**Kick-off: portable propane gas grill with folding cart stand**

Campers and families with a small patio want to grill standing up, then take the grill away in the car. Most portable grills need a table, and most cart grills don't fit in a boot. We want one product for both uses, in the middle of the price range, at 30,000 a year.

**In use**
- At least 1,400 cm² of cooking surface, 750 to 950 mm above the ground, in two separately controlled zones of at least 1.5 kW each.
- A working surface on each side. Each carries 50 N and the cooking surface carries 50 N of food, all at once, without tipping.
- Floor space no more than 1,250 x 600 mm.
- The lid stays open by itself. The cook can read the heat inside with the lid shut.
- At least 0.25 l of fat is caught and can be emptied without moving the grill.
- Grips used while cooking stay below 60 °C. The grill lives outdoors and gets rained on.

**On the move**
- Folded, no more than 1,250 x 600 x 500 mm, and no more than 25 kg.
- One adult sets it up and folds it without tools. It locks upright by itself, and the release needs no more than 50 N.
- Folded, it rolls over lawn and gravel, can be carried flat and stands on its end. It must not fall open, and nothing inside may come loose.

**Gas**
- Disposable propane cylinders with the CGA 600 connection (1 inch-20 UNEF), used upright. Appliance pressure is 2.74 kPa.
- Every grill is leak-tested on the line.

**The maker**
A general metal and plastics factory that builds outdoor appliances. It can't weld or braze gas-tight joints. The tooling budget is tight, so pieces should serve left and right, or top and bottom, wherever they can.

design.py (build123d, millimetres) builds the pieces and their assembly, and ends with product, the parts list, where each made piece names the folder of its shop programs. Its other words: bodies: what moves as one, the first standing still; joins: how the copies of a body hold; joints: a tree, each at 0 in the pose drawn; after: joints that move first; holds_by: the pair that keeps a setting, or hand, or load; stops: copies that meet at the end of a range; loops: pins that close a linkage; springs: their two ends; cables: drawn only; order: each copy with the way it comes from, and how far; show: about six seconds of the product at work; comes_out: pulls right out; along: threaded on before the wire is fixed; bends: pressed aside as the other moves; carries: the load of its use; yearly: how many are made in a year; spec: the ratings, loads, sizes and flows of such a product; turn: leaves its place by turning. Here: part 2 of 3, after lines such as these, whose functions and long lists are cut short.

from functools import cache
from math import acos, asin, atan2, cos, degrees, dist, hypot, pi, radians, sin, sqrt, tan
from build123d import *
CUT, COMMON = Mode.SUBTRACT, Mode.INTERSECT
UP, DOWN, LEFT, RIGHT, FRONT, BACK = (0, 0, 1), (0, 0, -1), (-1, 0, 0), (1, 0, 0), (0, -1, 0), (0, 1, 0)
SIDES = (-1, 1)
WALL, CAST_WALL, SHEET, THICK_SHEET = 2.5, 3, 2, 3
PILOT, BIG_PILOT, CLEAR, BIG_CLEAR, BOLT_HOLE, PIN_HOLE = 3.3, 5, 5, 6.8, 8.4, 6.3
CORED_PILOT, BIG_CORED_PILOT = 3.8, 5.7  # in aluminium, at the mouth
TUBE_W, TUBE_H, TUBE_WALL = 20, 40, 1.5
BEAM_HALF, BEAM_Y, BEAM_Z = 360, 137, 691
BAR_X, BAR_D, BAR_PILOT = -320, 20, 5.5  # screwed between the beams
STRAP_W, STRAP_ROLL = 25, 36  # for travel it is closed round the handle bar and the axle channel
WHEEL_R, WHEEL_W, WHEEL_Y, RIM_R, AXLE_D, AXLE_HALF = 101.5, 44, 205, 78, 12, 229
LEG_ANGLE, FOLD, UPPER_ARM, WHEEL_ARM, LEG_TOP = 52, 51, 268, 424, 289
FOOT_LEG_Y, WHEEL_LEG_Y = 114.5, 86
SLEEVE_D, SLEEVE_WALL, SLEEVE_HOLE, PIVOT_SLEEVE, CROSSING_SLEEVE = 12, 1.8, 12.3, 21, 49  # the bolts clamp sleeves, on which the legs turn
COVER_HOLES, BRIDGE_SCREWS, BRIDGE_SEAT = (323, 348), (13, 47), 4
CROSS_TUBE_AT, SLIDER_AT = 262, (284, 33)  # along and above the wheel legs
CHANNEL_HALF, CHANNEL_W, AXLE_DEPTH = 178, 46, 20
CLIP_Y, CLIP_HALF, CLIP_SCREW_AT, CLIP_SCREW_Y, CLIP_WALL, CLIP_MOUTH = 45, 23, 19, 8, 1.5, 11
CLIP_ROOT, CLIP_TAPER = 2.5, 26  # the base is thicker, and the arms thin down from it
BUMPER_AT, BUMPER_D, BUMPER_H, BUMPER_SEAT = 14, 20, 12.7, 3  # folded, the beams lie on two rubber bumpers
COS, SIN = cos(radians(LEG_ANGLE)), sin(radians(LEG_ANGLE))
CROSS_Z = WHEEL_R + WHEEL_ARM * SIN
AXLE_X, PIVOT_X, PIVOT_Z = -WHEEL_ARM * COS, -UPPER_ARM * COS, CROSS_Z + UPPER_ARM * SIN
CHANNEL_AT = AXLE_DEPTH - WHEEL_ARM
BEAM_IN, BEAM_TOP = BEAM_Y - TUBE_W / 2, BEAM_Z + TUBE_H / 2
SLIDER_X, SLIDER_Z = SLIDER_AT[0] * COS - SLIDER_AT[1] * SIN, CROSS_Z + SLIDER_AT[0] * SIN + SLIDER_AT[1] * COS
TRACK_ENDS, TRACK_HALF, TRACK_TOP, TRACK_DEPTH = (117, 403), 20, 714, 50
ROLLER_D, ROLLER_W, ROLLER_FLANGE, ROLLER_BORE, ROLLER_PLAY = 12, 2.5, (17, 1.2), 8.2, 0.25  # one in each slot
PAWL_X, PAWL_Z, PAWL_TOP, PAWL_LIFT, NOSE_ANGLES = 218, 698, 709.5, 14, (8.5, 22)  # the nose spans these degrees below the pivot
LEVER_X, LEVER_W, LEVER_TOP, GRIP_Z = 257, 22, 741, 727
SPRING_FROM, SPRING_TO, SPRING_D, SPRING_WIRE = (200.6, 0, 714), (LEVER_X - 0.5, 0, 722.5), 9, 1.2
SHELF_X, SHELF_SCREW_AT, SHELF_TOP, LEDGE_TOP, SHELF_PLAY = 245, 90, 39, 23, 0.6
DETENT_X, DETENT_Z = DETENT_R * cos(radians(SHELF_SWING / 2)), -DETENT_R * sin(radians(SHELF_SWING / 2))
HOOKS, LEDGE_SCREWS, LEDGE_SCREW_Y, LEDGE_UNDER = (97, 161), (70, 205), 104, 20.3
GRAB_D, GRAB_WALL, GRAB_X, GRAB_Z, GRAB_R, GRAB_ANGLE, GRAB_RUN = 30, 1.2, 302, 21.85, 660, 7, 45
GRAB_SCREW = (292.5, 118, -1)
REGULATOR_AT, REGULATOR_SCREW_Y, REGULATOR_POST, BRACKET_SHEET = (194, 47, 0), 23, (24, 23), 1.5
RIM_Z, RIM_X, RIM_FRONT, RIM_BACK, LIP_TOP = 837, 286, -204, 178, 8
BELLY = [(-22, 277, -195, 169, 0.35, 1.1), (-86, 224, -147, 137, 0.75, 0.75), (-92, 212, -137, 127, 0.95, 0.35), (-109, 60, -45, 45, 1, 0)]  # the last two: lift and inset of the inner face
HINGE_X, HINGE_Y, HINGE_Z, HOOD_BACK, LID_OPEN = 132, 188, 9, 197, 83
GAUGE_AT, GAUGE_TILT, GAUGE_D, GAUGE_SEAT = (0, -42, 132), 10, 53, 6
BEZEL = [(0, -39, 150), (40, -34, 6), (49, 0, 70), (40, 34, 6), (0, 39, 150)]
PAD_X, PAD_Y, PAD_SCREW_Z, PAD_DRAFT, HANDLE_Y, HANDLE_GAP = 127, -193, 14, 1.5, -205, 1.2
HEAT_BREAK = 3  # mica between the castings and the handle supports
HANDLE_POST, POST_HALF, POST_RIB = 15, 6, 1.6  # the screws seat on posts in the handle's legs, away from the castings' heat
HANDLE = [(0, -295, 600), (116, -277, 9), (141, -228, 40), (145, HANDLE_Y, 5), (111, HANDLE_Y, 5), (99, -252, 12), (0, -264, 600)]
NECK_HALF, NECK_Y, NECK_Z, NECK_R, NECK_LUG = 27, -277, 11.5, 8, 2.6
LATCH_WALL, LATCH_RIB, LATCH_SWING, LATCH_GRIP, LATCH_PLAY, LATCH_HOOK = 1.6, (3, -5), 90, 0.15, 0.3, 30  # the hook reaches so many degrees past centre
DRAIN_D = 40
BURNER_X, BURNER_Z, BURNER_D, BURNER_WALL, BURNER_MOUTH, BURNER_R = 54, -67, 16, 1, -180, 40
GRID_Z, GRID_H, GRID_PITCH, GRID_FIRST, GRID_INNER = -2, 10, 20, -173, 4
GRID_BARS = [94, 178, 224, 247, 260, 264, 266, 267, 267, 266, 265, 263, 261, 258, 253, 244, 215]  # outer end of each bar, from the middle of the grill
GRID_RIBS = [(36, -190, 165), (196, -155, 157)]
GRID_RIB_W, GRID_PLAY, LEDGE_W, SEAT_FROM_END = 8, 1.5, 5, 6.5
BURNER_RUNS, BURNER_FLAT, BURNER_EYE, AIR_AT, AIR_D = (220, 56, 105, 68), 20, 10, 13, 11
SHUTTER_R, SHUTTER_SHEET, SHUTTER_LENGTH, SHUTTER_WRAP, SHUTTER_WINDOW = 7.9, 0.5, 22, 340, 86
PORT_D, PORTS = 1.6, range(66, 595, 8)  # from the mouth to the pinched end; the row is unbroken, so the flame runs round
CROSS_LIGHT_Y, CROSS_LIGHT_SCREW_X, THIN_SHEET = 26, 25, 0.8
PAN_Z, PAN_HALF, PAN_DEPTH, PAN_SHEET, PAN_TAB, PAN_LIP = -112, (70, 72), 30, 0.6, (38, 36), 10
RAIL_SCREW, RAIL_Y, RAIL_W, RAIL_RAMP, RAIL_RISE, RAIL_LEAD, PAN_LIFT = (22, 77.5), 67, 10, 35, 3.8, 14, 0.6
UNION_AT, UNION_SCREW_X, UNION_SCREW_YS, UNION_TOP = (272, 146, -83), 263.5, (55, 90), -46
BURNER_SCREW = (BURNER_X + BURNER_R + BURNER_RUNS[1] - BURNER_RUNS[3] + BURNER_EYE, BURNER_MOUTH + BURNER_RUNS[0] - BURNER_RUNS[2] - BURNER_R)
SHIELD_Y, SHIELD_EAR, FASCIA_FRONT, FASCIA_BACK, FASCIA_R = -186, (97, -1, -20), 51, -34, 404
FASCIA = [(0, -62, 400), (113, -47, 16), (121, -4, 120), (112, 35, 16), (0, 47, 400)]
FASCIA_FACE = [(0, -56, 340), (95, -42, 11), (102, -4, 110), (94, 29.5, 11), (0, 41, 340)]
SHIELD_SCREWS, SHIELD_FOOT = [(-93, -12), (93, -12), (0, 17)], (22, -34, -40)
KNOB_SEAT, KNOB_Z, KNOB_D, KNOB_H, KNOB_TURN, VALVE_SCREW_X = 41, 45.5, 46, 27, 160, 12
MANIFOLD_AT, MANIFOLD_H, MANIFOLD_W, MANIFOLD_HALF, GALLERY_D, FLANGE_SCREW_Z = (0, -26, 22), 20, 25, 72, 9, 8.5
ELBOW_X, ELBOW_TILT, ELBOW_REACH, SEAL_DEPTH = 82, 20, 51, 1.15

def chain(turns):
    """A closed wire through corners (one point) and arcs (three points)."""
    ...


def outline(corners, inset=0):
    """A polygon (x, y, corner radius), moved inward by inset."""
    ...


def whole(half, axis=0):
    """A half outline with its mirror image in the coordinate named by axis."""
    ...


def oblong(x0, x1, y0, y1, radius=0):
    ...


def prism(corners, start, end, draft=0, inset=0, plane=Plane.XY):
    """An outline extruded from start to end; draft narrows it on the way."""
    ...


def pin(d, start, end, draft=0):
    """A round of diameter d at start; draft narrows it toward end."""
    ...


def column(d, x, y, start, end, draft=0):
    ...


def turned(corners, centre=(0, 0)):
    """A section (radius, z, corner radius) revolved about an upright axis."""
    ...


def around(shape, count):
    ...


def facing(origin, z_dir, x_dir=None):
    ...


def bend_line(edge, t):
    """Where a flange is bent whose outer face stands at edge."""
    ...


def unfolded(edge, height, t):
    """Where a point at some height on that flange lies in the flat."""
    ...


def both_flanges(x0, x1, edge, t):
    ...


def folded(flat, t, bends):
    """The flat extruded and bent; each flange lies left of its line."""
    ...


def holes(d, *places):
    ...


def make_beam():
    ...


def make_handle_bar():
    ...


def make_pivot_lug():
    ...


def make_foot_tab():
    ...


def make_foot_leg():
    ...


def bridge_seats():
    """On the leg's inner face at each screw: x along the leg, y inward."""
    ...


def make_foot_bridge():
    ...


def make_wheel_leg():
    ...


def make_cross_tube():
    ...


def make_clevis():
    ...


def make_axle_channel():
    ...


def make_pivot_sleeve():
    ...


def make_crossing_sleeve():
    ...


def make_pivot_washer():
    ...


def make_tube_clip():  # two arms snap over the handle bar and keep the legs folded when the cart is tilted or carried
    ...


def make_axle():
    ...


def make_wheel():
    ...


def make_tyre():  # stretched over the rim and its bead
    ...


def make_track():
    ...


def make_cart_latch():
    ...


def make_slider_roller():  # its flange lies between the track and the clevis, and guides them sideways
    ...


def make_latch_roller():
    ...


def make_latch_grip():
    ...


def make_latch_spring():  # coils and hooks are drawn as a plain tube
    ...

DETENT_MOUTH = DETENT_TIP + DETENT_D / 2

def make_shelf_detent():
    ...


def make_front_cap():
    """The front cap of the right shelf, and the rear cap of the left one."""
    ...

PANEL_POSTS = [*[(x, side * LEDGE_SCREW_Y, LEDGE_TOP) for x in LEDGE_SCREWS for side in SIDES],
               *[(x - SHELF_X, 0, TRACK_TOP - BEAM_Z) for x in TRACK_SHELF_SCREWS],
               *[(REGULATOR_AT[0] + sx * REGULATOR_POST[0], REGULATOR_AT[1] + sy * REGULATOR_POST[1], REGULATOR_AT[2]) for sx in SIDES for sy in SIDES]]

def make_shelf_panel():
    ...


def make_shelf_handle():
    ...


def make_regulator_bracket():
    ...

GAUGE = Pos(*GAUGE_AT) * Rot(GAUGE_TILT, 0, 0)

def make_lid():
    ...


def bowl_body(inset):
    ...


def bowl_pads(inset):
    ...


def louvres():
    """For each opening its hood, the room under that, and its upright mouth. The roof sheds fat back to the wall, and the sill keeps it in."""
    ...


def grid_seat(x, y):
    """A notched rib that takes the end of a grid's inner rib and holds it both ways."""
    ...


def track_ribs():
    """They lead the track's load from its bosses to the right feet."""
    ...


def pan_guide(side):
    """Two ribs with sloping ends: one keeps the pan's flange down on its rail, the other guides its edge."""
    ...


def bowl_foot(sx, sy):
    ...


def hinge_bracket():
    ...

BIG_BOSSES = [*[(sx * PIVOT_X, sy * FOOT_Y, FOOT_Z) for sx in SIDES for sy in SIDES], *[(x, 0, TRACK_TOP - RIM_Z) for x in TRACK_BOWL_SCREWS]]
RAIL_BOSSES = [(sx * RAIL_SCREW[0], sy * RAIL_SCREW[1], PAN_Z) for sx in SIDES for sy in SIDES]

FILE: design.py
SHIELD_BOSSES = [(s * x, SHIELD_Y - z, BURNER_Z + y) for x, y, z in (SHIELD_EAR, SHIELD_FOOT) for s in SIDES]
UNION_BOSSES = [(UNION_SCREW_X, y, UNION_TOP) for y in UNION_SCREW_YS]
BURNER_POSTS = [(s * BURNER_SCREW[0], BURNER_SCREW[1], BURNER_Z - BURNER_WALL) for s in SIDES]

CROSS_LIGHT_POSTS = [(s * CROSS_LIGHT_SCREW_X, CROSS_LIGHT_Y, BURNER_Z + BURNER_D / 2) for s in SIDES]


def bowl_casting():
    ledge, small = GRID_Z - GRID_H / 2, RAIL_BOSSES + SHIELD_BOSSES + UNION_BOSSES
    (hoods, rooms, mouths), (x, front, back) = zip(*louvres()), GRID_RIBS[0]
    with BuildPart() as inside:
        add([prism(oblong(s * x - LEDGE_W / 2, s * x + LEDGE_W / 2, y - 14, y + 14), ledge, -70, -1) for x, *ends in GRID_RIBS for y in ends for s in SIDES])
        add([grid_seat(s * x, y) for y in (front + SEAT_FROM_END, back - SEAT_FROM_END) for s in SIDES])
        add(hoods)
        add([prism(oblong(s * BURNER_X - 7, s * BURNER_X + 7, CROSS_LIGHT_Y - 1.5, CROSS_LIGHT_Y + 1.5), BURNER_Z - BURNER_D / 2, -110, -1.5) for s in SIDES])
        add([column(8.4, x, y, z, -112, -1.5) for x, y, z in BURNER_POSTS + CROSS_LIGHT_POSTS])
        add(bowl_body(CAST_WALL / 2), mode=COMMON)
    with BuildPart() as bowl:
        add([bowl_body(0), *bowl_pads(0), hinge_bracket(), hinge_bracket().mirror(Plane.YZ)])
        add([bowl_foot(sx, sy) for sx in SIDES for sy in SIDES])
        add([column(11, x, y, z, -88, -1.5) for x, y, z in BIG_BOSSES] + [column(8.4, x, y, z, z + 27, -1.5) for x, y, z in small])
        add(prism(oblong(PAN_HALF[0] + 0.2, PAN_HALF[0] + 3, -10, 10), PAN_Z - 3, -96, -1.5))  # stop of the drip pan
        add(track_ribs() + pan_guide(-1) + pan_guide(1))
        add([bowl_body(CAST_WALL), *bowl_pads(CAST_WALL)], mode=CUT)
        add(inside.part)
        add(rooms, mode=CUT)
        add(mouths, mode=CUT)
        add([column(BIG_CORED_PILOT, x, y, z, -99 if y else z + 20, 1) for x, y, z in BIG_BOSSES], mode=CUT)
        add([column(CORED_PILOT, x, y, z, z + (9.5 if z == PAN_Z else 13), 1) for x, y, z in small], mode=CUT)
        add([column(CORED_PILOT, x, y, z, z - 14, 1) for x, y, z in BURNER_POSTS + CROSS_LIGHT_POSTS], mode=CUT)
    return bowl.part


def make_bowl():
    with BuildPart() as bowl:
        add(bowl_casting())
        add(column(DRAIN_D, 0, 0, BELLY[-1][0] - 1, BELLY[-1][0] + 6), mode=CUT)
        add([pin(PIN_HOLE, (s * (HINGE_X + 8), HINGE_Y, HINGE_Z), (s * HINGE_X, HINGE_Y, HINGE_Z)) for s in SIDES], mode=CUT)
        add([pin(5, (s * PAD_X, PAD_Y - 1, -PAD_SCREW_Z), (s * PAD_X, PAD_Y + 14, -PAD_SCREW_Z)) for s in SIDES], mode=CUT)  # M5
    return bowl.part


def bezel_body(inset):
    body = prism(whole(BEZEL), -inset, 10 - inset, 8, inset - inset * tan(radians(8)))
    return body - column(GAUGE_D + 1 + 2 * inset, 0, 0, GAUGE_SEAT - inset, 12, -5)


def make_bezel():
    with BuildPart() as bezel:
        add(bezel_body(0))
        chamfer(max(bezel.faces(), key=lambda face: face.center().Z).outer_wire().edges(), 1.5)
        add(bezel_body(2), mode=CUT)
        add(column(16, 0, 0, 0, GAUGE_SEAT - 1, -4))
        add(column(10.5, 0, 0, 0, GAUGE_SEAT, -3), mode=CUT)
    return bezel.part


def handle_body(inset):
    top = Plane((0, HANDLE_Y, 31 - inset), RIGHT, (0, -0.14, 1))
    body = prism(whole(HANDLE), HANDLE_GAP - inset, 35, 1, inset - inset * tan(radians(1))).split(top, Keep.BOTTOM)
    if not inset:
        body = body.fillet(3.5, max(body.faces(), key=lambda face: face.normal_at().Z).edges())
    return body - prism(oblong(-NECK_HALF, NECK_HALF, -300, -250), -5, 35, -1, -inset)


def neck_room():
    """Under the middle of the handle's neck."""
    return prism(oblong(-NECK_HALF - 0.4, NECK_HALF + 0.4, NECK_Y - NECK_R - 0.5, NECK_Y + NECK_R + 0.5), NECK_Z, 0, -1)


def handle_neck():
    """A round bar for the latch, cored from below; three ribs end in lugs that stop the latch."""
    rod = lambda r: pin(2 * r, (-NECK_HALF - 2, 0, 0), (NECK_HALF + 2, 0, 0))
    core, drop = NECK_R - WALL, NECK_Z - HANDLE_GAP - 0.3
    with BuildPart() as neck:
        add(rod(NECK_R))
        add(prism([(-core - 0.2, -10), (core + 0.2, -10), (core, core, core - 0.1), (-core, core, core - 0.1)], -40, 40, plane=Plane.YZ), mode=CUT)
        add(prism(oblong(-40, 40, -10, 10), -4.5, -10), mode=CUT)
        for x in (-18, 0, 18):
            add(prism(oblong(x - 1.1, x + 1.1, -10, 10), NECK_R, -NECK_R - 1, 0.5) & rod(NECK_R))
            add(prism(oblong(x - 0.9, x + 0.9, -NECK_LUG / 2, NECK_LUG / 2), 1 - NECK_R, -drop, 0.5))
    return Pos(0, NECK_Y, NECK_Z) * neck.part


HANDLE_SEAT = HANDLE_Y - WALL - HANDLE_POST


def handle_screw_pins(play=0):
    return [pin(10.5 + play, (x, HANDLE_SEAT - 0.4, PAD_SCREW_Z), (x, -300, PAD_SCREW_Z), -0.6) + pin(5.5 + play, (x, HANDLE_SEAT + WALL + 1, PAD_SCREW_Z), (x, HANDLE_SEAT - 1, PAD_SCREW_Z)) for x in (-PAD_X, PAD_X)]


def handle_post(x):
    """A seat for the screw's head on two ribs, cored from below."""
    post = prism(oblong(x - POST_HALF, x + POST_HALF, HANDLE_SEAT - 0.6, HANDLE_Y - 1.5, 1), 7, 31, -0.5)
    room = prism(oblong(x - POST_HALF + POST_RIB, x + POST_HALF - POST_RIB, HANDLE_SEAT + WALL, HANDLE_Y, 1), 7, 31, 0.5)
    return (post - room) & handle_body(WALL / 2)


def handle_notches():
    """They keep the legs' end walls off the hot screws."""
    return [prism(oblong(x - 4.5, x + 4.5, HANDLE_Y - WALL - 2, HANDLE_Y + 3), 0, PAD_SCREW_Z + 5, 3) for x in (-PAD_X, PAD_X)]


def handle_shell():
    with BuildPart() as shell:
        add(handle_body(0))
        add([handle_body(WALL), neck_room(), *handle_notches()], mode=CUT)
        add(handle_neck())
        add([handle_post(x) for x in (-PAD_X, PAD_X)])
    return shell.part


def make_handle():
    with BuildPart() as handle:
        add(handle_shell())
        add(handle_screw_pins(), mode=CUT)
    return handle.part


SUPPORT = oblong(-17.5, 17.5, HANDLE_GAP - PAD_SCREW_Z - 0.3, 31.5 - PAD_SCREW_Z, 4)


def pad_face(forward):
    """Two points on the drafted face of the cast pad, moved forward."""
    return [(y, forward - (y + PAD_SCREW_Z - 1) * tan(radians(PAD_DRAFT))) for y in (-40, 40)]


def make_heat_break():
    with BuildPart() as pad:
        add(prism(SUPPORT, -2, HEAT_BREAK + 2))
        add(column(5.5, 0, 0, -2, HEAT_BREAK + 2), mode=CUT)
        add(prism(pad_face(0) + pad_face(HEAT_BREAK)[::-1], -40, 40, plane=Plane.YZ), mode=COMMON)
    return pad.part


def make_handle_support():
    length = PAD_Y - HANDLE_Y
    handle_face = [(y, length + (y + PAD_SCREW_Z - HANDLE_GAP) * tan(radians(1))) for y in (40, -40)]
    with BuildPart() as support:
        add(prism(SUPPORT, 1, length + 1, 1.5))
        add(prism(SUPPORT, 1, length - WALL, 1.5, 3), mode=CUT)
        add(column(10.5, 0, 0, 1, length, -1))
        add(column(5.9, 0, 0, 1, length + 1, 1), mode=CUT)
        add(prism(pad_face(HEAT_BREAK) + handle_face, -40, 40, plane=Plane.YZ), mode=COMMON)
    return support.part


def latch_section(inset):
    """A clip round the upper neck with a bead that meets its lugs, a tongue with a finger rib, and a hook under the lower neck."""
    arc = lambda z, r, start, end: [Vector(0, z) + Vector(r, 0).rotate(Axis.Z, a) for a in (start, (start + end) / 2, end)]
    (clip_in, clip_out), (hook_in, hook_out) = ((r + inset, r + LATCH_WALL - inset) for r in (NECK_R - LATCH_GRIP, NECK_R + LATCH_PLAY))
    lug = degrees(asin((NECK_LUG / 2 + inset) / NECK_R)) + 0.5
    start, end, tip, root = LATCH_SWING - 90 + lug, 270 - lug, 270 + LATCH_HOOK - degrees(inset / NECK_R), 180 + degrees(acos(clip_in / clip_out))
    (reach, low), high = LATCH_RIB, LATCH_RIB[1] + LATCH_WALL
    rib = [[(-hook_out - out, z)] for out, z in ((0, low + inset), (reach, low + inset), (reach, high - inset), (0, high - inset))]
    return chain([arc(NECK_Z, clip_in, start, end), arc(NECK_Z, clip_out, end, root), arc(-NECK_Z, hook_in, 180, tip), arc(-NECK_Z, hook_out, tip, 180),
                  *rib, arc(NECK_Z, clip_out, 180, 45), arc(NECK_Z, clip_out + 1.4, 32, start)])


def make_handle_latch():  # grips the upper neck, so it stays where it is turned; swung down, it hooks under the lower neck
    with BuildPart() as latch:
        for x in (0.3 - NECK_HALF, 0, NECK_HALF - 0.3):
            with BuildSketch(Plane.YZ.offset(x)):
                add(Face(latch_section(abs(x) * tan(radians(0.65)))))
        loft(ruled=True)
    return latch.part


def make_grid():  # reversible, so one casting serves both sides
    def bar(y, length):
        crests = [(x, y + 6 * (-1) ** k) for k, x in enumerate(range(GRID_INNER, length - 25, 76))]
        slope = 12 / 76 * (-1) ** len(crests)
        line = [*crests, (length, crests[-1][1] + slope * (length - crests[-1][0]))]
        radii = [2.6, *[110] * (len(line) - 2), 2.6]
        return prism([(x, y - 3.3, r) for (x, y), r in zip(line, radii)] + [(x, y + 3.3, r) for (x, y), r in zip(line, radii)][::-1], 0, GRID_H / 2, 5)

    with BuildPart() as half:
        add([bar(GRID_FIRST + k * GRID_PITCH, length) for k, length in enumerate(GRID_BARS)])
        add([prism(oblong(x - GRID_RIB_W / 2, x + GRID_RIB_W / 2, y0, y1, 1), 0, GRID_H / 2, 5) for x, y0, y1 in GRID_RIBS])
    with BuildPart() as grid:
        add([half.part, half.part.mirror(Plane.XY)])
    return grid.part

def burner_runs():
    """A plane at the start of each straight, with x along it."""
    plane, runs = Plane((0, 0, 0), BACK, UP), []
    for length in BURNER_RUNS:
        runs.append(plane)
        plane = Plane(plane.from_local_coords((length + BURNER_R, -BURNER_R, 0)), -plane.y_dir, UP)
    return runs


def burner_path():
    runs = burner_runs()
    with BuildLine() as path:
        for run, length in zip(runs[:-1], BURNER_RUNS):
            JernArc(Line(run.origin, run.origin + run.x_dir * length) @ 1, run.x_dir, BURNER_R, -90)
        Line(runs[-1].origin, runs[-1].origin + runs[-1].x_dir * (BURNER_RUNS[-1] - BURNER_FLAT - 1.2 * BURNER_D))
    return path.wire()


def burner_ports():
    """Each pair of ports: its distance from the mouth, its middle and its direction."""
    path = burner_path()
    return [(s, path @ (s / path.length), (path % (s / path.length)).cross(Vector(UP))) for s in PORTS]


def make_burner():
    path, flat_w, fade = burner_path(), pi * (BURNER_D - BURNER_WALL) / 2 + BURNER_WALL, 1.2 * BURNER_D
    end, shut, ports = burner_runs()[-1], BURNER_RUNS[-1] - BURNER_FLAT, burner_ports()
    across = lambda x: end * Plane.YZ.offset(x).location
    with BuildPart() as burner:
        with BuildSketch(Plane.XZ):
            Circle(BURNER_D / 2)
            Circle(BURNER_D / 2 - BURNER_WALL, mode=CUT)
        sweep(path=path)
        for inset, mode in ((0, Mode.ADD), (BURNER_WALL, CUT)):
            pinch = outline(oblong(inset - flat_w / 2, flat_w / 2 - inset, -BURNER_WALL + inset * 0.9, BURNER_WALL - inset * 0.9))
            add(Solid.make_loft([across(shut - fade) * Wire.make_circle(BURNER_D / 2 - inset), across(shut) * pinch], ruled=True), mode=mode)
        add(prism(oblong(shut, BURNER_RUNS[-1], -flat_w / 2, flat_w / 2), -BURNER_WALL, BURNER_WALL, plane=end))
        add(end * column(CLEAR, BURNER_RUNS[-1] - BURNER_EYE, 0, -2, 2), mode=CUT)
        add(pin(AIR_D, (-10, AIR_AT, 0), (10, AIR_AT, 0)), mode=CUT)
        add([pin(PORT_D, at - way * 10, at + way * 10) for _, at, way in ports], mode=CUT)
    return burner.part

def make_air_shutter():  # a slit sleeve that springs onto the burner; turned, it covers part of the air holes
    r, half, spread = SHUTTER_R, AIR_D / 2, tan(radians(SHUTTER_WINDOW / 2))
    with BuildPart() as shutter:
        with BuildSketch(Plane.XZ.rotated((0, 0, -SHUTTER_WRAP / 2))):
            add(Face(outline(oblong(r, r + SHUTTER_SHEET, -SHUTTER_LENGTH / 2, SHUTTER_LENGTH / 2))))
        revolve(revolution_arc=SHUTTER_WRAP)
        for side in SIDES:
            add(Solid.make_loft([Plane.ZX.offset(side * y) * outline(oblong(-half, half, -y * spread, y * spread, y / 5)) for y in (4, 10)], ruled=True), mode=CUT)
    return shutter.part


def cross_light_blank():
    half, between = 12, BURNER_X - BURNER_D / 2 - 2
    with BuildSketch() as flat:
        add(Face(outline(whole(whole([(between, unfolded(half, 11, THIN_SHEET), 2), (between, 8, 1), (BURNER_X + 12, 8, 3)], 1)))))
        holes(CLEAR, *[(side * CROSS_LIGHT_SCREW_X, 0) for side in SIDES])
    return flat.sketch, THIN_SHEET, both_flanges(-between, between, half, THIN_SHEET)


def make_cross_light():  # leads the flame from one burner to the other
    return folded(*cross_light_blank())


def pan_form(inset):
    """All that lies above the pan's underside, or with the sheet's inset above its inside; the step on the left is the lip that it is drawn by."""
    (x, y), step = (half - 13 for half in PAN_HALF), 14 - PAN_HALF[0] - PAN_TAB[0]
    with BuildPart() as form:
        add(prism(oblong(-x, x, -y, y, 28), inset, inset - PAN_DEPTH, 15, inset * tan(radians(37.5))))
        fillet(form.edges().group_by(Axis.Z)[0], 8 - inset)
        add(prism([(130, 25), (130, 0), (step, 0, 3), (step - 4, -PAN_LIP, 3 + PAN_SHEET), (-160, -PAN_LIP), (-160, 25)], -130, 130, 0, inset, Plane.XZ))
        fillet([e for e in form.edges().filter_by_position(Axis.Z, inset - 0.01, inset + 0.01) if e.center().length < 85], 4 + inset)
    return form.part


def make_drip_pan():
    (x, y), (reach, half) = PAN_HALF, PAN_TAB
    with BuildPart() as pan:
        add(pan_form(0))
        add(pan_form(PAN_SHEET), mode=CUT)
        add(prism(whole([(x, y, 5), (-x, y, 5), (-x, half, 5), (-x - reach, half, 5)], 1), -50, 5), mode=COMMON)
    return pan.part


def pan_rail_blank():
    """A strip whose free ends are springs: each rises in a hump behind the pan's flange, then slopes down as a lead-in."""
    foot, half, (screw, y) = PAN_HALF[0] + 0.6, RAIL_W / 2, RAIL_SCREW
    end = foot + RAIL_RISE + RAIL_LEAD
    with BuildSketch() as flat:
        add(Face(outline(whole([(end, -half, 3), (end, half, 3), (screw + 6, half, 2), (screw + 6, y - RAIL_Y + 6, 4)]))))
        holes(CLEAR, *[(side * screw, y - RAIL_Y) for side in SIDES])
    across = lambda side, x, angle: ((side * x, side * half), (side * x, -side * half), angle)
    return flat.sketch, THIN_SHEET, [across(side, x, angle) for side in SIDES for x, angle in ((foot + RAIL_RISE, -2 * RAIL_RAMP), (foot, RAIL_RAMP))]


def make_pan_rail():
    return folded(*pan_rail_blank())


def union_bracket_blank():
    edge, drop, x = UNION_AT[1] + THICK_SHEET, UNION_TOP - UNION_AT[2], UNION_AT[0] - UNION_SCREW_X
    with BuildSketch() as flat:
        add(Face(outline([(-12, UNION_SCREW_YS[0] - 8, 3), (16, UNION_SCREW_YS[0] - 8, 3), (16, unfolded(edge, drop + 10, THICK_SHEET), 8), (-12, unfolded(edge, drop + 10, THICK_SHEET), 8)])))
        holes(CLEAR, *[(x, y) for y in UNION_SCREW_YS])
        holes(BIG_CLEAR, (0, unfolded(edge, drop, THICK_SHEET)))
    return flat.sketch, THICK_SHEET, both_flanges(-12, 16, edge, THICK_SHEET)[:1]


def make_union_bracket():
    return folded(*union_bracket_blank())


# ---------------------------------------------------------------- controls
CONTROLS = facing((0, SHIELD_Y, RIM_Z + BURNER_Z), FRONT, RIGHT)
FIREBOX = Pos(0, 0, RIM_Z)


def fascia_body(inset):
    bow = pin(2 * (FASCIA_R - inset), (0, -80, FASCIA_FRONT - FASCIA_R), (0, 80, FASCIA_FRONT - FASCIA_R))
    sections = [Pos(0, 0, z) * outline(whole(half), inset) for z, half in ((FASCIA_BACK - inset, FASCIA), (60, FASCIA_FACE))]
    body = (Solid.make_loft(sections, ruled=True) & bow).solid()
    if not inset:
        body = body.chamfer(2, None, max(body.faces(), key=lambda face: face.normal_at().Z).edges())
    return body - [column(58 + 2 * inset, side * BURNER_X, 0, KNOB_SEAT - inset, 60, -5) for side in SIDES]


def fascia_back():
    """The room that the panel leaves to the bowl, and its opening for air and hose."""
    slope = Plane((0, 0, -23), RIGHT, (0, 0.8, 0.6))
    return [slope * column(1400, 0, 700, -100, 100), prism(oblong(-110, 110, -75, -30), -40, -2, 3)]


def valve_holes():
    return [column(d, side * BURNER_X + x, 0, KNOB_SEAT - WALL - 1, KNOB_SEAT + 1) for side in SIDES for x, d in ((0, 8), (-VALVE_SCREW_X, CLEAR), (VALVE_SCREW_X, CLEAR))]


def make_control_panel():
    with BuildPart() as posts:
        add([column(11, x, y, 0, FASCIA_FRONT, -0.5) for x, y in SHIELD_SCREWS])
        add([column(4.7, x, y, 0, FASCIA_FRONT, 0.5) for x, y in SHIELD_SCREWS], mode=CUT)
        add(fascia_body(WALL / 2), mode=COMMON)
    with BuildPart() as panel:
        add(fascia_body(0))
        add(fascia_body(WALL), mode=CUT)
        add(fascia_back(), mode=CUT)
        add(posts.part)
        add(valve_holes(), mode=CUT)
        tick = prism(oblong(-0.6, 0.6, 24.5, 28), KNOB_SEAT - 0.5, KNOB_SEAT + 1)
        add([Pos(side * BURNER_X, 0) * tick.rotate(Axis.Z, a) for side in SIDES for a in (0, 90, (90 + KNOB_TURN) / 2, KNOB_TURN)], mode=CUT)
    return panel.part


def heat_shield_blank():
    (x, top, reach), (foot_x, foot_top, foot_reach) = SHIELD_EAR, SHIELD_FOOT
    ear, foot = lambda h: unfolded(top, h, SHEET), lambda h: -unfolded(SHEET - foot_top, h, SHEET)
    high, low, half = bend_line(top, SHEET), -bend_line(SHEET - foot_top, SHEET), foot_x + 10
    with BuildSketch() as flat:
        add(Face(outline(whole([(half, foot(8 - foot_reach), 4), (half, -29, 1.5), (half + 4, -29, 1.5), (half + 4, -39, 3), (70, -39, 3), (70, -22, 3), (x + 9, -22, 3),
                                (x + 9, ear(8 - reach), 3), (x - 10, ear(8 - reach), 3), (x - 10, -7, 1.5), (x - 14, -7, 1.5), (x - 14, 25, 5)]))))
        with Locations(*[(side * BURNER_X, 5) for side in SIDES]):
            SlotCenterToCenter(10, 18, rotation=90, mode=CUT)  # jet and igniter
        holes(6, *SHIELD_SCREWS)
        holes(CLEAR, *[(side * x, ear(-reach)) for side in SIDES], *[(side * foot_x, foot(-foot_reach)) for side in SIDES])
    return flat.sketch, SHEET, [((x - 10, high), (x + 9, high), 90), ((-x - 9, high), (10 - x, high), 90), ((half, low), (-half, low), 90)]


def make_heat_shield():  # carries the control panel on the bowl
    return folded(*heat_shield_blank())


def stem(start, end, grow=0, draft=0):
    """The 6 mm valve stem with its flat to 4.5."""
    return column(6 + grow, 0, 0, start, end, draft) - prism(oblong(-4, 4, 1.5 + grow / 2, 4), start, end, -draft)


def make_knob():
    r, h = KNOB_D / 2, KNOB_H
    with BuildPart() as knob:
        add(turned([(r, 0), (r - 2.5, h - 4, 2), (15, h), (14.5, h - 0.6), (0, h - 0.6), (0, h - 3), (14.5, h - 3), (r - 4.8, h - 6, 1), (r - WALL, 0)]))
        add(around(prism([(r - 1.5, 0), (r + 0.5, 0), (r - 1.6, h - 5, 1), (r - 3.6, h - 5)], -1.6, 1.6, plane=Plane.XZ) & prism(oblong(0, 30, -1.6, 1.6), 0, h, 1), 12))
        add(prism(oblong(-1.2, 1.2, 9, r - 3.5), h - 4.5, h + 0.6, 3))  # pointer
        add([column(9.6, 0, 0, 10, 16), column(9.6, 0, 0, 16, h - 2, -1)])
        add(stem(10, h - 3.5, 0.16, 0.6), mode=CUT)
        add(prism(oblong(-7, 7, -0.75, 0.75), 10, 18, 1), mode=CUT)  # a spring ring draws the slit hub onto the stem
    return knob.part


def make_manifold():  # the valves are screwed to its flat on O-rings; the taper threads in its ends seal with compound and are drawn parallel
    with BuildPart() as manifold:
        Box(2 * MANIFOLD_HALF, MANIFOLD_H, MANIFOLD_W)
        add(pin(GALLERY_D, (-MANIFOLD_HALF, 0, 0), (MANIFOLD_HALF, 0, 0)), mode=CUT)
        for side in SIDES:
            add(pin(4, (side * BURNER_X, 0, 0), (side * BURNER_X, MANIFOLD_H, 0)), mode=CUT)
            add([pin(4.5, (side * BURNER_X, -MANIFOLD_H, k * FLANGE_SCREW_Z), (side * BURNER_X, MANIFOLD_H, k * FLANGE_SCREW_Z)) for k in SIDES], mode=CUT)
            add(pin(10, (side * MANIFOLD_HALF, 0, 0), (side * (MANIFOLD_HALF - 12), 0, 0)), mode=CUT)  # M10 x 1
    return manifold.part


# ---------------------------------------------------------------- bought parts
VALVE_FACE, VALVE_FOOT, JET_TIP, JET_D = KNOB_SEAT - WALL, MANIFOLD_AT[1] + MANIFOLD_H / 2, -12, 0.72
LOW_FIRE_D, LOW_FIRE_LAG = 0.6, 60  # a bypass so many degrees behind the plug's port keeps the flame alight down to the low stop


def hexagon(flats, start, end, plane=Plane.XY, sides=6):
    r = flats / 2 / cos(pi / sides)
    return prism([(r * cos(2 * pi * k / sides), r * sin(2 * pi * k / sides)) for k in range(sides)], start, end, plane=plane)


def make_valve_body():
    y, z = VALVE_FOOT, MANIFOLD_AT[2]
    with BuildPart() as body:
        add([column(19, 0, 0, 8, VALVE_FACE), column(8, 0, 0, 8, JET_TIP), prism(oblong(-17, 17, -6, 6, 3), VALVE_FACE - 6.5, VALVE_FACE)])
        add(hexagon(11, -2, JET_TIP))  # the jet's hood centres the burner
        add([prism(oblong(-6, 6, 7, 18, 2), 6, 32), column(6, 0, 13, 6, -34)])  # piezo igniter and its flame tube
        add(prism(oblong(-7, 7, z - MANIFOLD_W / 2, z + MANIFOLD_W / 2, 3), 6.5, -y, plane=Plane.XZ))  # inlet flange
        add(pin(9.8, (0, y, z), (0, y + SEAL_DEPTH, z)) - pin(5.8, (0, y, z), (0, 0, z)), mode=CUT)
        add([pin(4, (0, y, z + k * FLANGE_SCREW_Z), (0, y + 7.5, z + k * FLANGE_SCREW_Z)) for k in SIDES], mode=CUT)
        add([column(12.1, 0, 0, 13.95, 34.05), column(6.1, 0, 0, 34, VALVE_FACE), pin(4, (0, 0, z), (0, y, z))], mode=CUT)
        add([column(6, 0, 0, 14, JET_TIP + 1.5), column(JET_D, 0, 0, 0, JET_TIP)], mode=CUT)
        add([column(4, side * VALVE_SCREW_X, 0, VALVE_FACE, VALVE_FACE - 7) for side in SIDES], mode=CUT)
    return body.part


def make_valve_plug():
    with BuildPart() as plug:
        add([column(12, 0, 0, 14, 34), column(6, 0, 0, 34, KNOB_Z + 4), stem(KNOB_Z + 4, KNOB_Z + KNOB_H - 3.5)])
        add([column(6, 0, 0, 14, MANIFOLD_AT[2] + 3), pin(5, (0, 0, MANIFOLD_AT[2]), (-7, 0, MANIFOLD_AT[2]))], mode=CUT)
        add(pin(LOW_FIRE_D, (0, 0, MANIFOLD_AT[2]), (-7, 0, MANIFOLD_AT[2])).rotate(Axis.Z, -LOW_FIRE_LAG), mode=CUT)
    return plug.part


def make_manifold_plug():
    with BuildPart() as plug:
        add([column(10, 0, 0, 1, -10), hexagon(12, 1, 6)])
    return plug.part


def make_inlet_elbow():  # its long leg brings a holding hexagon and the flare nut out behind the heat shield
    x = ELBOW_X - MANIFOLD_HALF
    with BuildPart() as elbow:
        add([pin(10, (1, 0, 0), (-10, 0, 0)), prism(oblong(1, x + 7, -7, 7, 1), -7, 7), column(11, x, 0, 0, -ELBOW_REACH)])
        add([Pos(x, 0) * hexagon(12, -29, -36), Pos(x, 0) * hexagon(14, 12 - ELBOW_REACH, -ELBOW_REACH)])
        add([pin(6, (-10, 0, 0), (x + 3, 0, 0)), column(6, x, 0, 0, -ELBOW_REACH)], mode=CUT)
    return elbow.part


UNION_PORT, UNION_REACH = 27, 32


def make_hose_union():
    with BuildPart() as union:
        add(Rot(0, 0, 22.5) * hexagon(30, 0, 36, sides=8))
        ports = [Plane((0, 0, UNION_PORT), UP, way) for way in (LEFT, FRONT)]
        for port in ports:
            add([port * column(11, 0, 0, 0, 24), hexagon(14, 20, UNION_REACH, port)])
        add([port * column(6, 0, 0, -4, UNION_REACH) for port in ports] + [column(6, 0, 0, 0, 12)], mode=CUT)
    return union.part


def make_o_ring(bore, cord):
    with BuildPart() as seal:
        Torus((bore + cord) / 2, cord / 2)
    return seal.part


def make_insect_screen():  # springs out against the burner's bore; the meshes are drawn only where they cross the air holes
    r = BURNER_D / 2 - BURNER_WALL + 0.15
    with BuildPart() as screen:
        add(turned(oblong(r - 0.4, r, -6.5, 6.5)))
        with BuildSketch(Plane.XZ):
            with GridLocations(2, 2, 5, 5):
                Rectangle(1.6, 1.6)
        extrude(amount=r, both=True, mode=CUT)
    return screen.part


def make_bumper():
    r = BUMPER_D / 2
    with BuildPart() as bumper:
        add(turned([(2.25, 0), (r, 0), (r - 1, BUMPER_H, 1), (4.5, BUMPER_H), (4.5, BUMPER_SEAT), (2.25, BUMPER_SEAT)]))
    return bumper.part


def make_regulator():
    with BuildPart() as regulator:
        add(turned([(0, -32), (15, -32), (15, 0), (28, 0, 1), (28, 16, 3), (12, 23), (0, 23)]))
        add([pin(11, (0, 0, 8), (-36, 0, 8)), hexagon(14, 32, 44, Plane((0, 0, 8), BACK, LEFT))])
        add(column(25.4, 0, 0, -32, -14), mode=CUT)  # CGA 600: 1"-20 UNEF
        add(column(4, 0, 0, -14, -26))  # probe that opens the cylinder
        add([column(2, 0, 0, -26, 8), pin(6, (3, 0, 8), (-44, 0, 8))] + [column(4, 0, side * REGULATOR_SCREW_Y, 0, 8) for side in SIDES], mode=CUT)
    return regulator.part


def make_thermometer():
    r = GAUGE_D / 2
    with BuildPart() as gauge:
        add(turned([(0, -50), (2, -50), (2, -18), (5, -18), (5, 0), (r, 0), (r, 5, 1), (r - 5, 7), (r - 6, 6), (0, 6)]))
    return gauge.part


def make_pan_screw(d, length, head, height, pointed=False):
    with BuildPart() as screw:
        tip = [(0.1 * d, -length), (d / 2, 0.8 * d - length)] if pointed else [(d / 2 - 0.5, -length), (d / 2, 0.5 - length)]
        add(turned([(0, -length), *tip, (d / 2, 0), (head / 2, 0), (head / 2, height, 0.5 * height), (0, height)]))
        add(around(prism(oblong(-0.27 * head, 0.27 * head, -0.06 * head, 0.06 * head), height / 2, height), 4)[:2], mode=CUT)
    return screw.part


def make_hex_bolt(flats, height, *shanks):
    with BuildPart() as bolt:
        add([hexagon(flats, 0, height), *[column(d, 0, 0, 0, -length) for d, length in shanks]])
    return bolt.part


def make_nut(d, flats, height, collar=0):
    with BuildPart() as nut:
        add([hexagon(flats, 0, height), column(flats - 1, 0, 0, 0, height + collar)])
        add(column(d, 0, 0, 0, height + collar), mode=CUT)
    return nut.part


def make_washer(bore, outside, thickness):
    with BuildPart() as washer:
        add(turned(oblong(bore / 2, outside / 2, 0, thickness)))
    return washer.part


def make_leg_strap():  # drawn rolled up on the handle bar, as it is while the grill stands
    return make_washer(BAR_D - 0.06, STRAP_ROLL, STRAP_W)


def make_clevis_pin(d, grip):
    with BuildPart() as clevis_pin:
        add([column(d + 4, 0, 0, 0, 2.5), column(d, 0, 0, 0, -grip - 3)])
        add(turned(oblong(d / 2 - 1, d, -grip - 0.75, -grip)), mode=CUT)
    return clevis_pin.part


def make_e_clip(groove, outside):
    with BuildPart() as clip:
        with BuildSketch():
            Circle(outside / 2)
            Circle(groove / 2, mode=CUT)
            Rectangle(outside, 0.85 * groove, align=(Align.MIN, Align.CENTER), mode=CUT)
        extrude(amount=0.7)
    return clip.part


def make_knob_ring():
    with BuildPart() as spring:
        add(make_washer(9.5, 10.7, 5))
        add(prism(oblong(-0.5, 0.5, 0, 8), 0, 5), mode=CUT)
    return spring.part


def make_axle_cap():
    teeth = AXLE_D / 2 - 0.15
    with BuildPart() as cap:
        add(turned([(teeth, 0), (14, 0), (14, 4), (11, 10.1, 2), (0, 10.1), (0, 9.5), (10.6, 9.5, 1.4), (13.4, 3.9), (13.4, 0.6), (teeth, 0.6)]))
        add(around(prism(oblong(4, 11, -0.8, 0.8), 0, 1), 6), mode=CUT)
    return cap.part


def make_tube_cap():  # its ribs are drawn as a plain skirt
    with BuildPart() as cap:
        with BuildSketch():
            SlotOverall(TUBE_H, TUBE_W)
        extrude(amount=2.5)
        with BuildSketch():
            SlotOverall(TUBE_H - 2 * TUBE_WALL + 0.06, TUBE_W - 2 * TUBE_WALL + 0.06)
            offset(amount=-1.5, mode=CUT)
        extrude(amount=-10)
    return cap.part


# ---------------------------------------------------------------- assembly
FOOT_LEGS = facing((0, 0, CROSS_Z), (SIN, 0, COS), (COS, 0, -SIN))
WHEEL_FRAME = facing((0, 0, CROSS_Z), (-SIN, 0, COS), (COS, 0, SIN))
SHELVES = [Pos(-SHELF_X, 0, BEAM_Z) * Rot(0, 0, 180), Pos(SHELF_X, 0, BEAM_Z)]
REGULATOR = SHELVES[1] * Pos(*REGULATOR_AT)
HANDLES = [FIREBOX, FIREBOX * Rot(0, 180, 0)]
FLIP = Rot(180, 0, 0)
ELBOW = CONTROLS * Pos(*MANIFOLD_AT) * Pos(MANIFOLD_HALF, 0) * Rot(-ELBOW_TILT, 0, 0)
SLIDER_GRIP, PAWL_GRIP, HINGE_GRIP = 50, 2 * TRACK_HALF + 1, 10

if __name__ == "__main__":
    def under(places, gap):
        """Screws driven upward through gap into the given mouths."""
        return [facing((x, y, z - gap), DOWN) for x, y, z in places]

    def inward(x, y, z, side):
        return facing((x, side * y, z), (0, -side, 0), (side, 0, 0))

    def outward(x, y, z, side):
        return facing((x, side * y, z), (0, side, 0), RIGHT)

    beam, lug, tab, foot_leg, wheel_leg, tube_cap = make_beam(), make_pivot_lug(), make_foot_tab(), make_foot_leg(), make_wheel_leg(), make_tube_cap()
    wheel, tyre, clip, spacer, axle_cap = make_wheel(), make_tyre(), make_tube_clip(), make_pivot_washer(), make_axle_cap()
    panel, front_cap, grab = make_shelf_panel(), make_front_cap(), make_shelf_handle()
    rear_cap = front_cap.mirror(Plane.XZ)
    handle, support, grid, burner, rail = make_handle(), make_handle_support(), make_grid(), make_burner(), make_pan_rail()
    knob, valve, plug = make_knob(), make_valve_body(), make_valve_plug()
    short, small, medium = (make_pan_screw(4.2, length, 8, 3.49, True) for length in (9.5, 13, 16))
    big, panel_screw = make_pan_screw(6.3, 16, 12, 5.23, True), make_pan_screw(5.5, 16, 10.4, 4.56, True)
    m4, long_m4, m5 = make_pan_screw(4, 8, 8, 3.1), make_pan_screw(4, 25, 8, 3.1), make_pan_screw(5, 40, 9.5, 3.7)

    roller, detent, bumper, shutter, screen, seal = make_slider_roller(), make_shelf_detent(), make_bumper(), make_air_shutter(), make_insect_screen(), make_o_ring(6, 1.5)
    pivot_bolt, crossing_bolt = make_hex_bolt(13, 5.3, (8, 35)), make_pan_screw(8, 60, 16, 6)
    shoulder_screw, pivot_sleeve, crossing_sleeve = make_hex_bolt(10, 5, (8, TUBE_W + SHELF_PLAY), (6.3, 35)), make_pivot_sleeve(), make_crossing_sleeve()
    lock_nut, washer, wave_washer, heat_break, knob_ring = make_nut(8, 13, 6.8, 2.4), make_washer(8.4, 16, 1.6), make_washer(5.3, 10, 0.5), make_heat_break(), make_knob_ring()
    hinge_pin, small_clip = make_clevis_pin(6, HINGE_GRIP), make_e_clip(4, 9)
    clips = [WHEEL_FRAME * facing((CHANNEL_AT - CLIP_SCREW_AT, s * CLIP_Y, CHANNEL_W / 2), FRONT, RIGHT) for s in SIDES]
    bumpers = [WHEEL_FRAME * Pos(CHANNEL_AT - BUMPER_AT, s * BEAM_Y, CHANNEL_W / 2) for s in SIDES]
    air_holes = [FIREBOX * facing((s * BURNER_X, BURNER_MOUTH + AIR_AT, BURNER_Z), BACK, UP) for s in SIDES]
    caps = [(shelf * Pos(0, -s * play, 0), s) for shelf, play in zip(SHELVES, (0, SHELF_PLAY)) for s in SIDES]
    pivots = [outward(PIVOT_X, BEAM_IN - SHEET - PIVOT_SLEEVE, PIVOT_Z, s) for s in SIDES]
    crossings = [inward(0, (FOOT_LEG_Y + WHEEL_LEG_Y + CROSSING_SLEEVE) / 2, CROSS_Z, s) for s in SIDES]

    washer_seats = [place * FLIP for place in pivots] + [place * Pos(0, 0, CROSSING_SLEEVE) for place in crossings]
    nut_seats = [place * Pos(0, 0, PIVOT_SLEEVE + SHEET) for place in pivots] + [seat * Pos(0, 0, 1.6) for seat in washer_seats[2:]]
    pads = [place * facing((s * PAD_X, PAD_Y, PAD_SCREW_Z), FRONT, RIGHT) for place in HANDLES for s in SIDES]
    handle_seats = [place * facing((s * PAD_X, HANDLE_SEAT - 0.4, PAD_SCREW_Z), FRONT) for place in HANDLES for s in SIDES]
    hinges = [facing((s * (HINGE_X + 6), HINGE_Y, RIM_Z + HINGE_Z), (s, 0, 0), UP) for s in SIDES]
    slider, pawl = (facing((x, -grip / 2, z), FRONT, UP) for x, z, grip in ((SLIDER_X, SLIDER_Z, SLIDER_GRIP), (PAWL_X, PAWL_Z, PAWL_GRIP)))
    assembly = Compound(children=[
        *[Pos(0, s * BEAM_Y, BEAM_Z) * Rot(90 - 90 * s, 0, 0) * beam for s in SIDES],  # Beam
        Pos(BAR_X, 0, BEAM_Z) * make_handle_bar(),  # Handle bar-1
        outward(BAR_X, -STRAP_W / 2, BEAM_Z, 1) * make_leg_strap(),  # Leg strap-1
        *[outward(BAR_X, BEAM_IN + TUBE_WALL, BEAM_Z, s) * big for s in SIDES],  # Bar screw
        *[inward(PIVOT_X, BEAM_IN, PIVOT_Z, s) * lug for s in SIDES],  # Pivot lug
        *[inward(-PIVOT_X, BEAM_IN, BEAM_Z, s) * tab for s in SIDES],  # Foot tab
        *[facing((e * BEAM_HALF, s * BEAM_Y, BEAM_Z), (e, 0, 0), UP) * tube_cap for e in SIDES for s in SIDES],  # Tube cap
        *[FOOT_LEGS * facing((-LEG_TOP, s * FOOT_LEG_Y, 0), LEFT, UP) * tube_cap for s in SIDES],  # Tube cap
        *[WHEEL_FRAME * facing((LEG_TOP, s * WHEEL_LEG_Y, 0), RIGHT, UP) * tube_cap for s in SIDES],  # Tube cap
        *[FOOT_LEGS * Pos(0, s * FOOT_LEG_Y) * Rot(90 - 90 * s, 0, 0) * foot_leg for s in SIDES],  # Foot leg
        FOOT_LEGS * make_foot_bridge(),  # Foot bridge-1
        *[FOOT_LEGS * seat.location * facing((0, BRIDGE_SEAT, 0), BACK) * big for seat in bridge_seats()],  # Bridge screw
        *[WHEEL_FRAME * Pos(0, s * WHEEL_LEG_Y) * wheel_leg for s in SIDES],  # Wheel leg
        WHEEL_FRAME * facing((CROSS_TUBE_AT, 0, 0), RIGHT, BACK) * make_cross_tube(),  # Cross tube-1
        WHEEL_FRAME * Pos(CROSS_TUBE_AT, 0, TUBE_W / 2) * make_clevis(),  # Clevis-1
        WHEEL_FRAME * facing((CHANNEL_AT, 0, 0), LEFT, FRONT) * make_axle_channel(),  # Axle channel-1
        *[place * clip for place in clips],  # Tube clip
        *[place * facing((0, CLIP_ROOT, k * CLIP_SCREW_Y), BACK) * short for place in clips for k in SIDES],  # Clip screw
        *[place * bumper for place in bumpers],  # Bumper
        *[place * Pos(0, 0, BUMPER_SEAT) * short for place in bumpers],  # Bumper screw
        outward(AXLE_X, 0, WHEEL_R, 1) * make_axle(),  # Axle-1
        *[outward(AXLE_X, WHEEL_Y, WHEEL_R, s) * wheel for s in SIDES],  # Wheel
        *[outward(AXLE_X, WHEEL_Y, WHEEL_R, s) * tyre for s in SIDES],  # Tyre
        *[outward(AXLE_X, AXLE_HALF - 9.5, WHEEL_R, s) * axle_cap for s in SIDES],  # Axle cap
        *[outward(0, (FOOT_LEG_Y + WHEEL_LEG_Y) / 2, CROSS_Z, s) * spacer for s in SIDES],  # Pivot washer
        *[place * pivot_sleeve for place in pivots],  # Pivot sleeve
        *[place * FLIP * Pos(0, 0, 1.6) * pivot_bolt for place in pivots],  # Pivot bolt
        *[place * crossing_sleeve for place in crossings],  # Crossing sleeve
        *[place * FLIP * crossing_bolt for place in crossings],  # Crossing bolt
        *[seat * washer for seat in washer_seats],  # Washer
        *[seat * lock_nut for seat in nut_seats],  # Lock nut
        Pos(0, 0, TRACK_TOP) * FLIP * make_track(),  # Track-1
        Pos(0, 0, PAWL_TOP) * FLIP * make_cart_latch(),  # Cart latch-1
        Pos(LEVER_X + SHEET / 2, 0, GRIP_Z) * make_latch_grip(),  # Latch grip-1
        facing(SPRING_FROM, Vector(SPRING_TO) - Vector(SPRING_FROM)) * make_latch_spring(),  # Latch spring-1
        slider * make_clevis_pin(8, SLIDER_GRIP),  # Slider pin-1
        slider * Pos(0, 0, -SLIDER_GRIP - 0.72) * make_e_clip(6, 12),  # Slider clip-1
        *[outward(SLIDER_X, TRACK_HALF + ROLLER_PLAY, SLIDER_Z, s) * roller for s in SIDES],  # Slider roller
        outward(SLIDER_X, 0, SLIDER_Z, 1) * make_latch_roller(),  # Latch roller-1
        pawl * make_clevis_pin(6, PAWL_GRIP),  # Latch pin-1
        *[place * hinge_pin for place in hinges],  # Hinge pin
        *[place * Pos(0, 0, -grip - 0.72) * small_clip for place, grip in ((pawl, PAWL_GRIP), *[(h, HINGE_GRIP) for h in hinges])],  # Pin clip
        *[shelf * panel for shelf in SHELVES],  # Shelf panel
        *[place * front_cap for place, s in caps if s < 0],  # Front cap
        *[place * rear_cap for place, s in caps if s > 0],  # Rear cap
        *[inward(-SHELF_X - DETENT_X, DETENT_MOUTH, BEAM_Z + DETENT_Z, s) * detent for s in SIDES],  # Shelf detent
        *[shelf * Pos(0, 0, GRAB_Z) * grab for shelf in SHELVES],  # Shelf handle
        *[shelf * place * small for shelf in SHELVES for place in under(PANEL_POSTS[:4], LEDGE_TOP - LEDGE_UNDER)],  # Ledge screw
        *[shelf * facing((GRAB_SCREW[0], s * GRAB_SCREW[1], GRAB_SCREW[2]), DOWN) * medium for shelf in SHELVES for s in SIDES],  # Shelf handle screw
        *[inward(e * SHELF_X, BEAM_IN - SHELF_PLAY * (e > 0), BEAM_Z, s) * shoulder_screw for e in SIDES for s in SIDES],  # Shoulder screw
        *[inward(SHELF_X + SHELF_SCREW_AT, BEAM_IN + TUBE_W - TUBE_WALL, BEAM_Z, s) * big for s in SIDES],  # Shelf screw
        REGULATOR * facing((0, 0, 0), DOWN, BACK) * make_regulator_bracket(),  # Regulator bracket-1
        REGULATOR * make_regulator(),  # Regulator-1
        *[REGULATOR * facing((0, s * REGULATOR_SCREW_Y, -BRACKET_SHEET), DOWN) * m4 for s in SIDES],  # Regulator screw
        *[SHELVES[1] * place * small for place in under(PANEL_POSTS[6:], BRACKET_SHEET)],  # Bracket screw
        *[SHELVES[1] * place * small for place in under(PANEL_POSTS[4:6], SHEET)],  # Track screw
        FIREBOX * make_bowl(),  # Bowl-1
        *[FIREBOX * place * big for place in under(BIG_BOSSES, SHEET)],  # Bowl screw
        *[FIREBOX * Rot(0, 0, 90 - 90 * s) * Pos(0, RAIL_Y, PAN_Z - THIN_SHEET) * rail for s in SIDES],  # Pan rail
        *[FIREBOX * place * short for place in under(RAIL_BOSSES, THIN_SHEET)],  # Rail screw
        FIREBOX * Pos(0, 0, PAN_Z) * make_drip_pan(),  # Drip pan-1
        *[FIREBOX * Pos(s * BURNER_X, BURNER_MOUTH, BURNER_Z) * Rot(0, 90 - 90 * s, 0) * burner for s in SIDES],  # Burner
        *[place * shutter for place in air_holes],  # Air shutter
        *[place * screen for place in air_holes],  # Insect screen
        *[FIREBOX * Pos(x, y, z + 2 * BURNER_WALL) * small for x, y, z in BURNER_POSTS],  # Burner screw
        FIREBOX * Pos(0, CROSS_LIGHT_Y, BURNER_Z + BURNER_D / 2 + THIN_SHEET) * FLIP * make_cross_light(),  # Cross-light bracket-1
        *[FIREBOX * Pos(x, y, z + THIN_SHEET) * small for x, y, z in CROSS_LIGHT_POSTS],  # Cross-light screw
        *[FIREBOX * Pos(0, 0, GRID_Z) * Rot(0, 90 - 90 * s, 0) * grid for s in SIDES],  # Grid
        FIREBOX * facing((UNION_AT[0], 0, UNION_TOP), DOWN, LEFT) * make_union_bracket(),  # Union bracket-1
        *[FIREBOX * place * small for place in under(UNION_BOSSES, THICK_SHEET)],  # Union bracket screw
        FIREBOX * facing(UNION_AT, FRONT, RIGHT) * make_hose_union(),  # Hose union-1
        FIREBOX * facing(UNION_AT, BACK) * Pos(0, 0, THICK_SHEET) * make_pan_screw(6, 12, 12, 4.6),  # Union screw-1
        CONTROLS * make_control_panel(),  # Control panel-1
        CONTROLS * Rot(0, 180, 0) * make_heat_shield(),  # Heat shield-1
        *[CONTROLS * facing((x, y, -SHEET), DOWN) * panel_screw for x, y in SHIELD_SCREWS],  # Panel screw
        *[FIREBOX * place * small for place in under(SHIELD_BOSSES, SHEET)],  # Shield screw
        CONTROLS * Pos(*MANIFOLD_AT) * make_manifold(),  # Manifold-1
        CONTROLS * Pos(*MANIFOLD_AT) * facing((-MANIFOLD_HALF, 0, 0), LEFT) * make_manifold_plug(),  # Manifold plug-1
        ELBOW * make_inlet_elbow(),  # Inlet elbow-1
        *[CONTROLS * facing((s * BURNER_X, VALVE_FOOT + SEAL_DEPTH / 2, MANIFOLD_AT[2]), BACK) * seal for s in SIDES],  # Valve seal
        *[CONTROLS * facing((s * BURNER_X, VALVE_FOOT - MANIFOLD_H, MANIFOLD_AT[2] + k * FLANGE_SCREW_Z), FRONT) * long_m4 for s in SIDES for k in SIDES],  # Manifold screw
        *[CONTROLS * Pos(s * BURNER_X, 0) * valve for s in SIDES],  # Valve body
        *[CONTROLS * Pos(s * BURNER_X, 0) * plug for s in SIDES],  # Valve plug
        *[CONTROLS * Pos(s * BURNER_X + k * VALVE_SCREW_X, 0, KNOB_SEAT) * m4 for s in SIDES for k in SIDES],  # Valve screw
        *[CONTROLS * Pos(s * BURNER_X, 0, KNOB_Z) * knob for s in SIDES],  # Knob
        *[CONTROLS * Pos(s * BURNER_X, 0, KNOB_Z + 10.5) * knob_ring for s in SIDES],  # Knob ring
        FIREBOX * make_lid(),  # Lid-1
        FIREBOX * GAUGE * make_bezel(),  # Bezel-1
        FIREBOX * GAUGE * Pos(0, 0, GAUGE_SEAT) * make_thermometer(),  # Thermometer-1
        FIREBOX * GAUGE * Pos(0, 0, -CAST_WALL) * FLIP * make_nut(10, 16, 5),  # Thermometer nut-1
        *[place * handle for place in HANDLES],  # Handle
        *[place * heat_break for place in pads],  # Heat break
        *[place * support for place in pads],  # Handle support
        *[seat * wave_washer for seat in handle_seats],  # Wave washer
        *[seat * Pos(0, 0, 0.5) * m5 for seat in handle_seats],  # Handle screw
        FIREBOX * Pos(0, NECK_Y, 0) * make_handle_latch(),  # Handle latch-1
    ])


def copies(name, *numbers):
    return [f"{name}-{n}" for n in numbers]


def put(names, way=None, travel=40):
    names = [names] if isinstance(names, str) else names
    return {"put": names, **({"from": [round(v, 6) for v in way], "travel": travel} if way else {})}


def pair(name, first=1, travel=40, ways=(FRONT, BACK)):
    """Two copies that come from opposite sides."""
    return [put(f"{name}-{first + k}", way, travel) for k, way in enumerate(ways)]


def group(name, steps, way, travel):
    return [{"group": name, "steps": steps}, put("@" + name, way, travel)]


def made(material, finish, **more):
    return {"material": material, "finish": finish, **more}
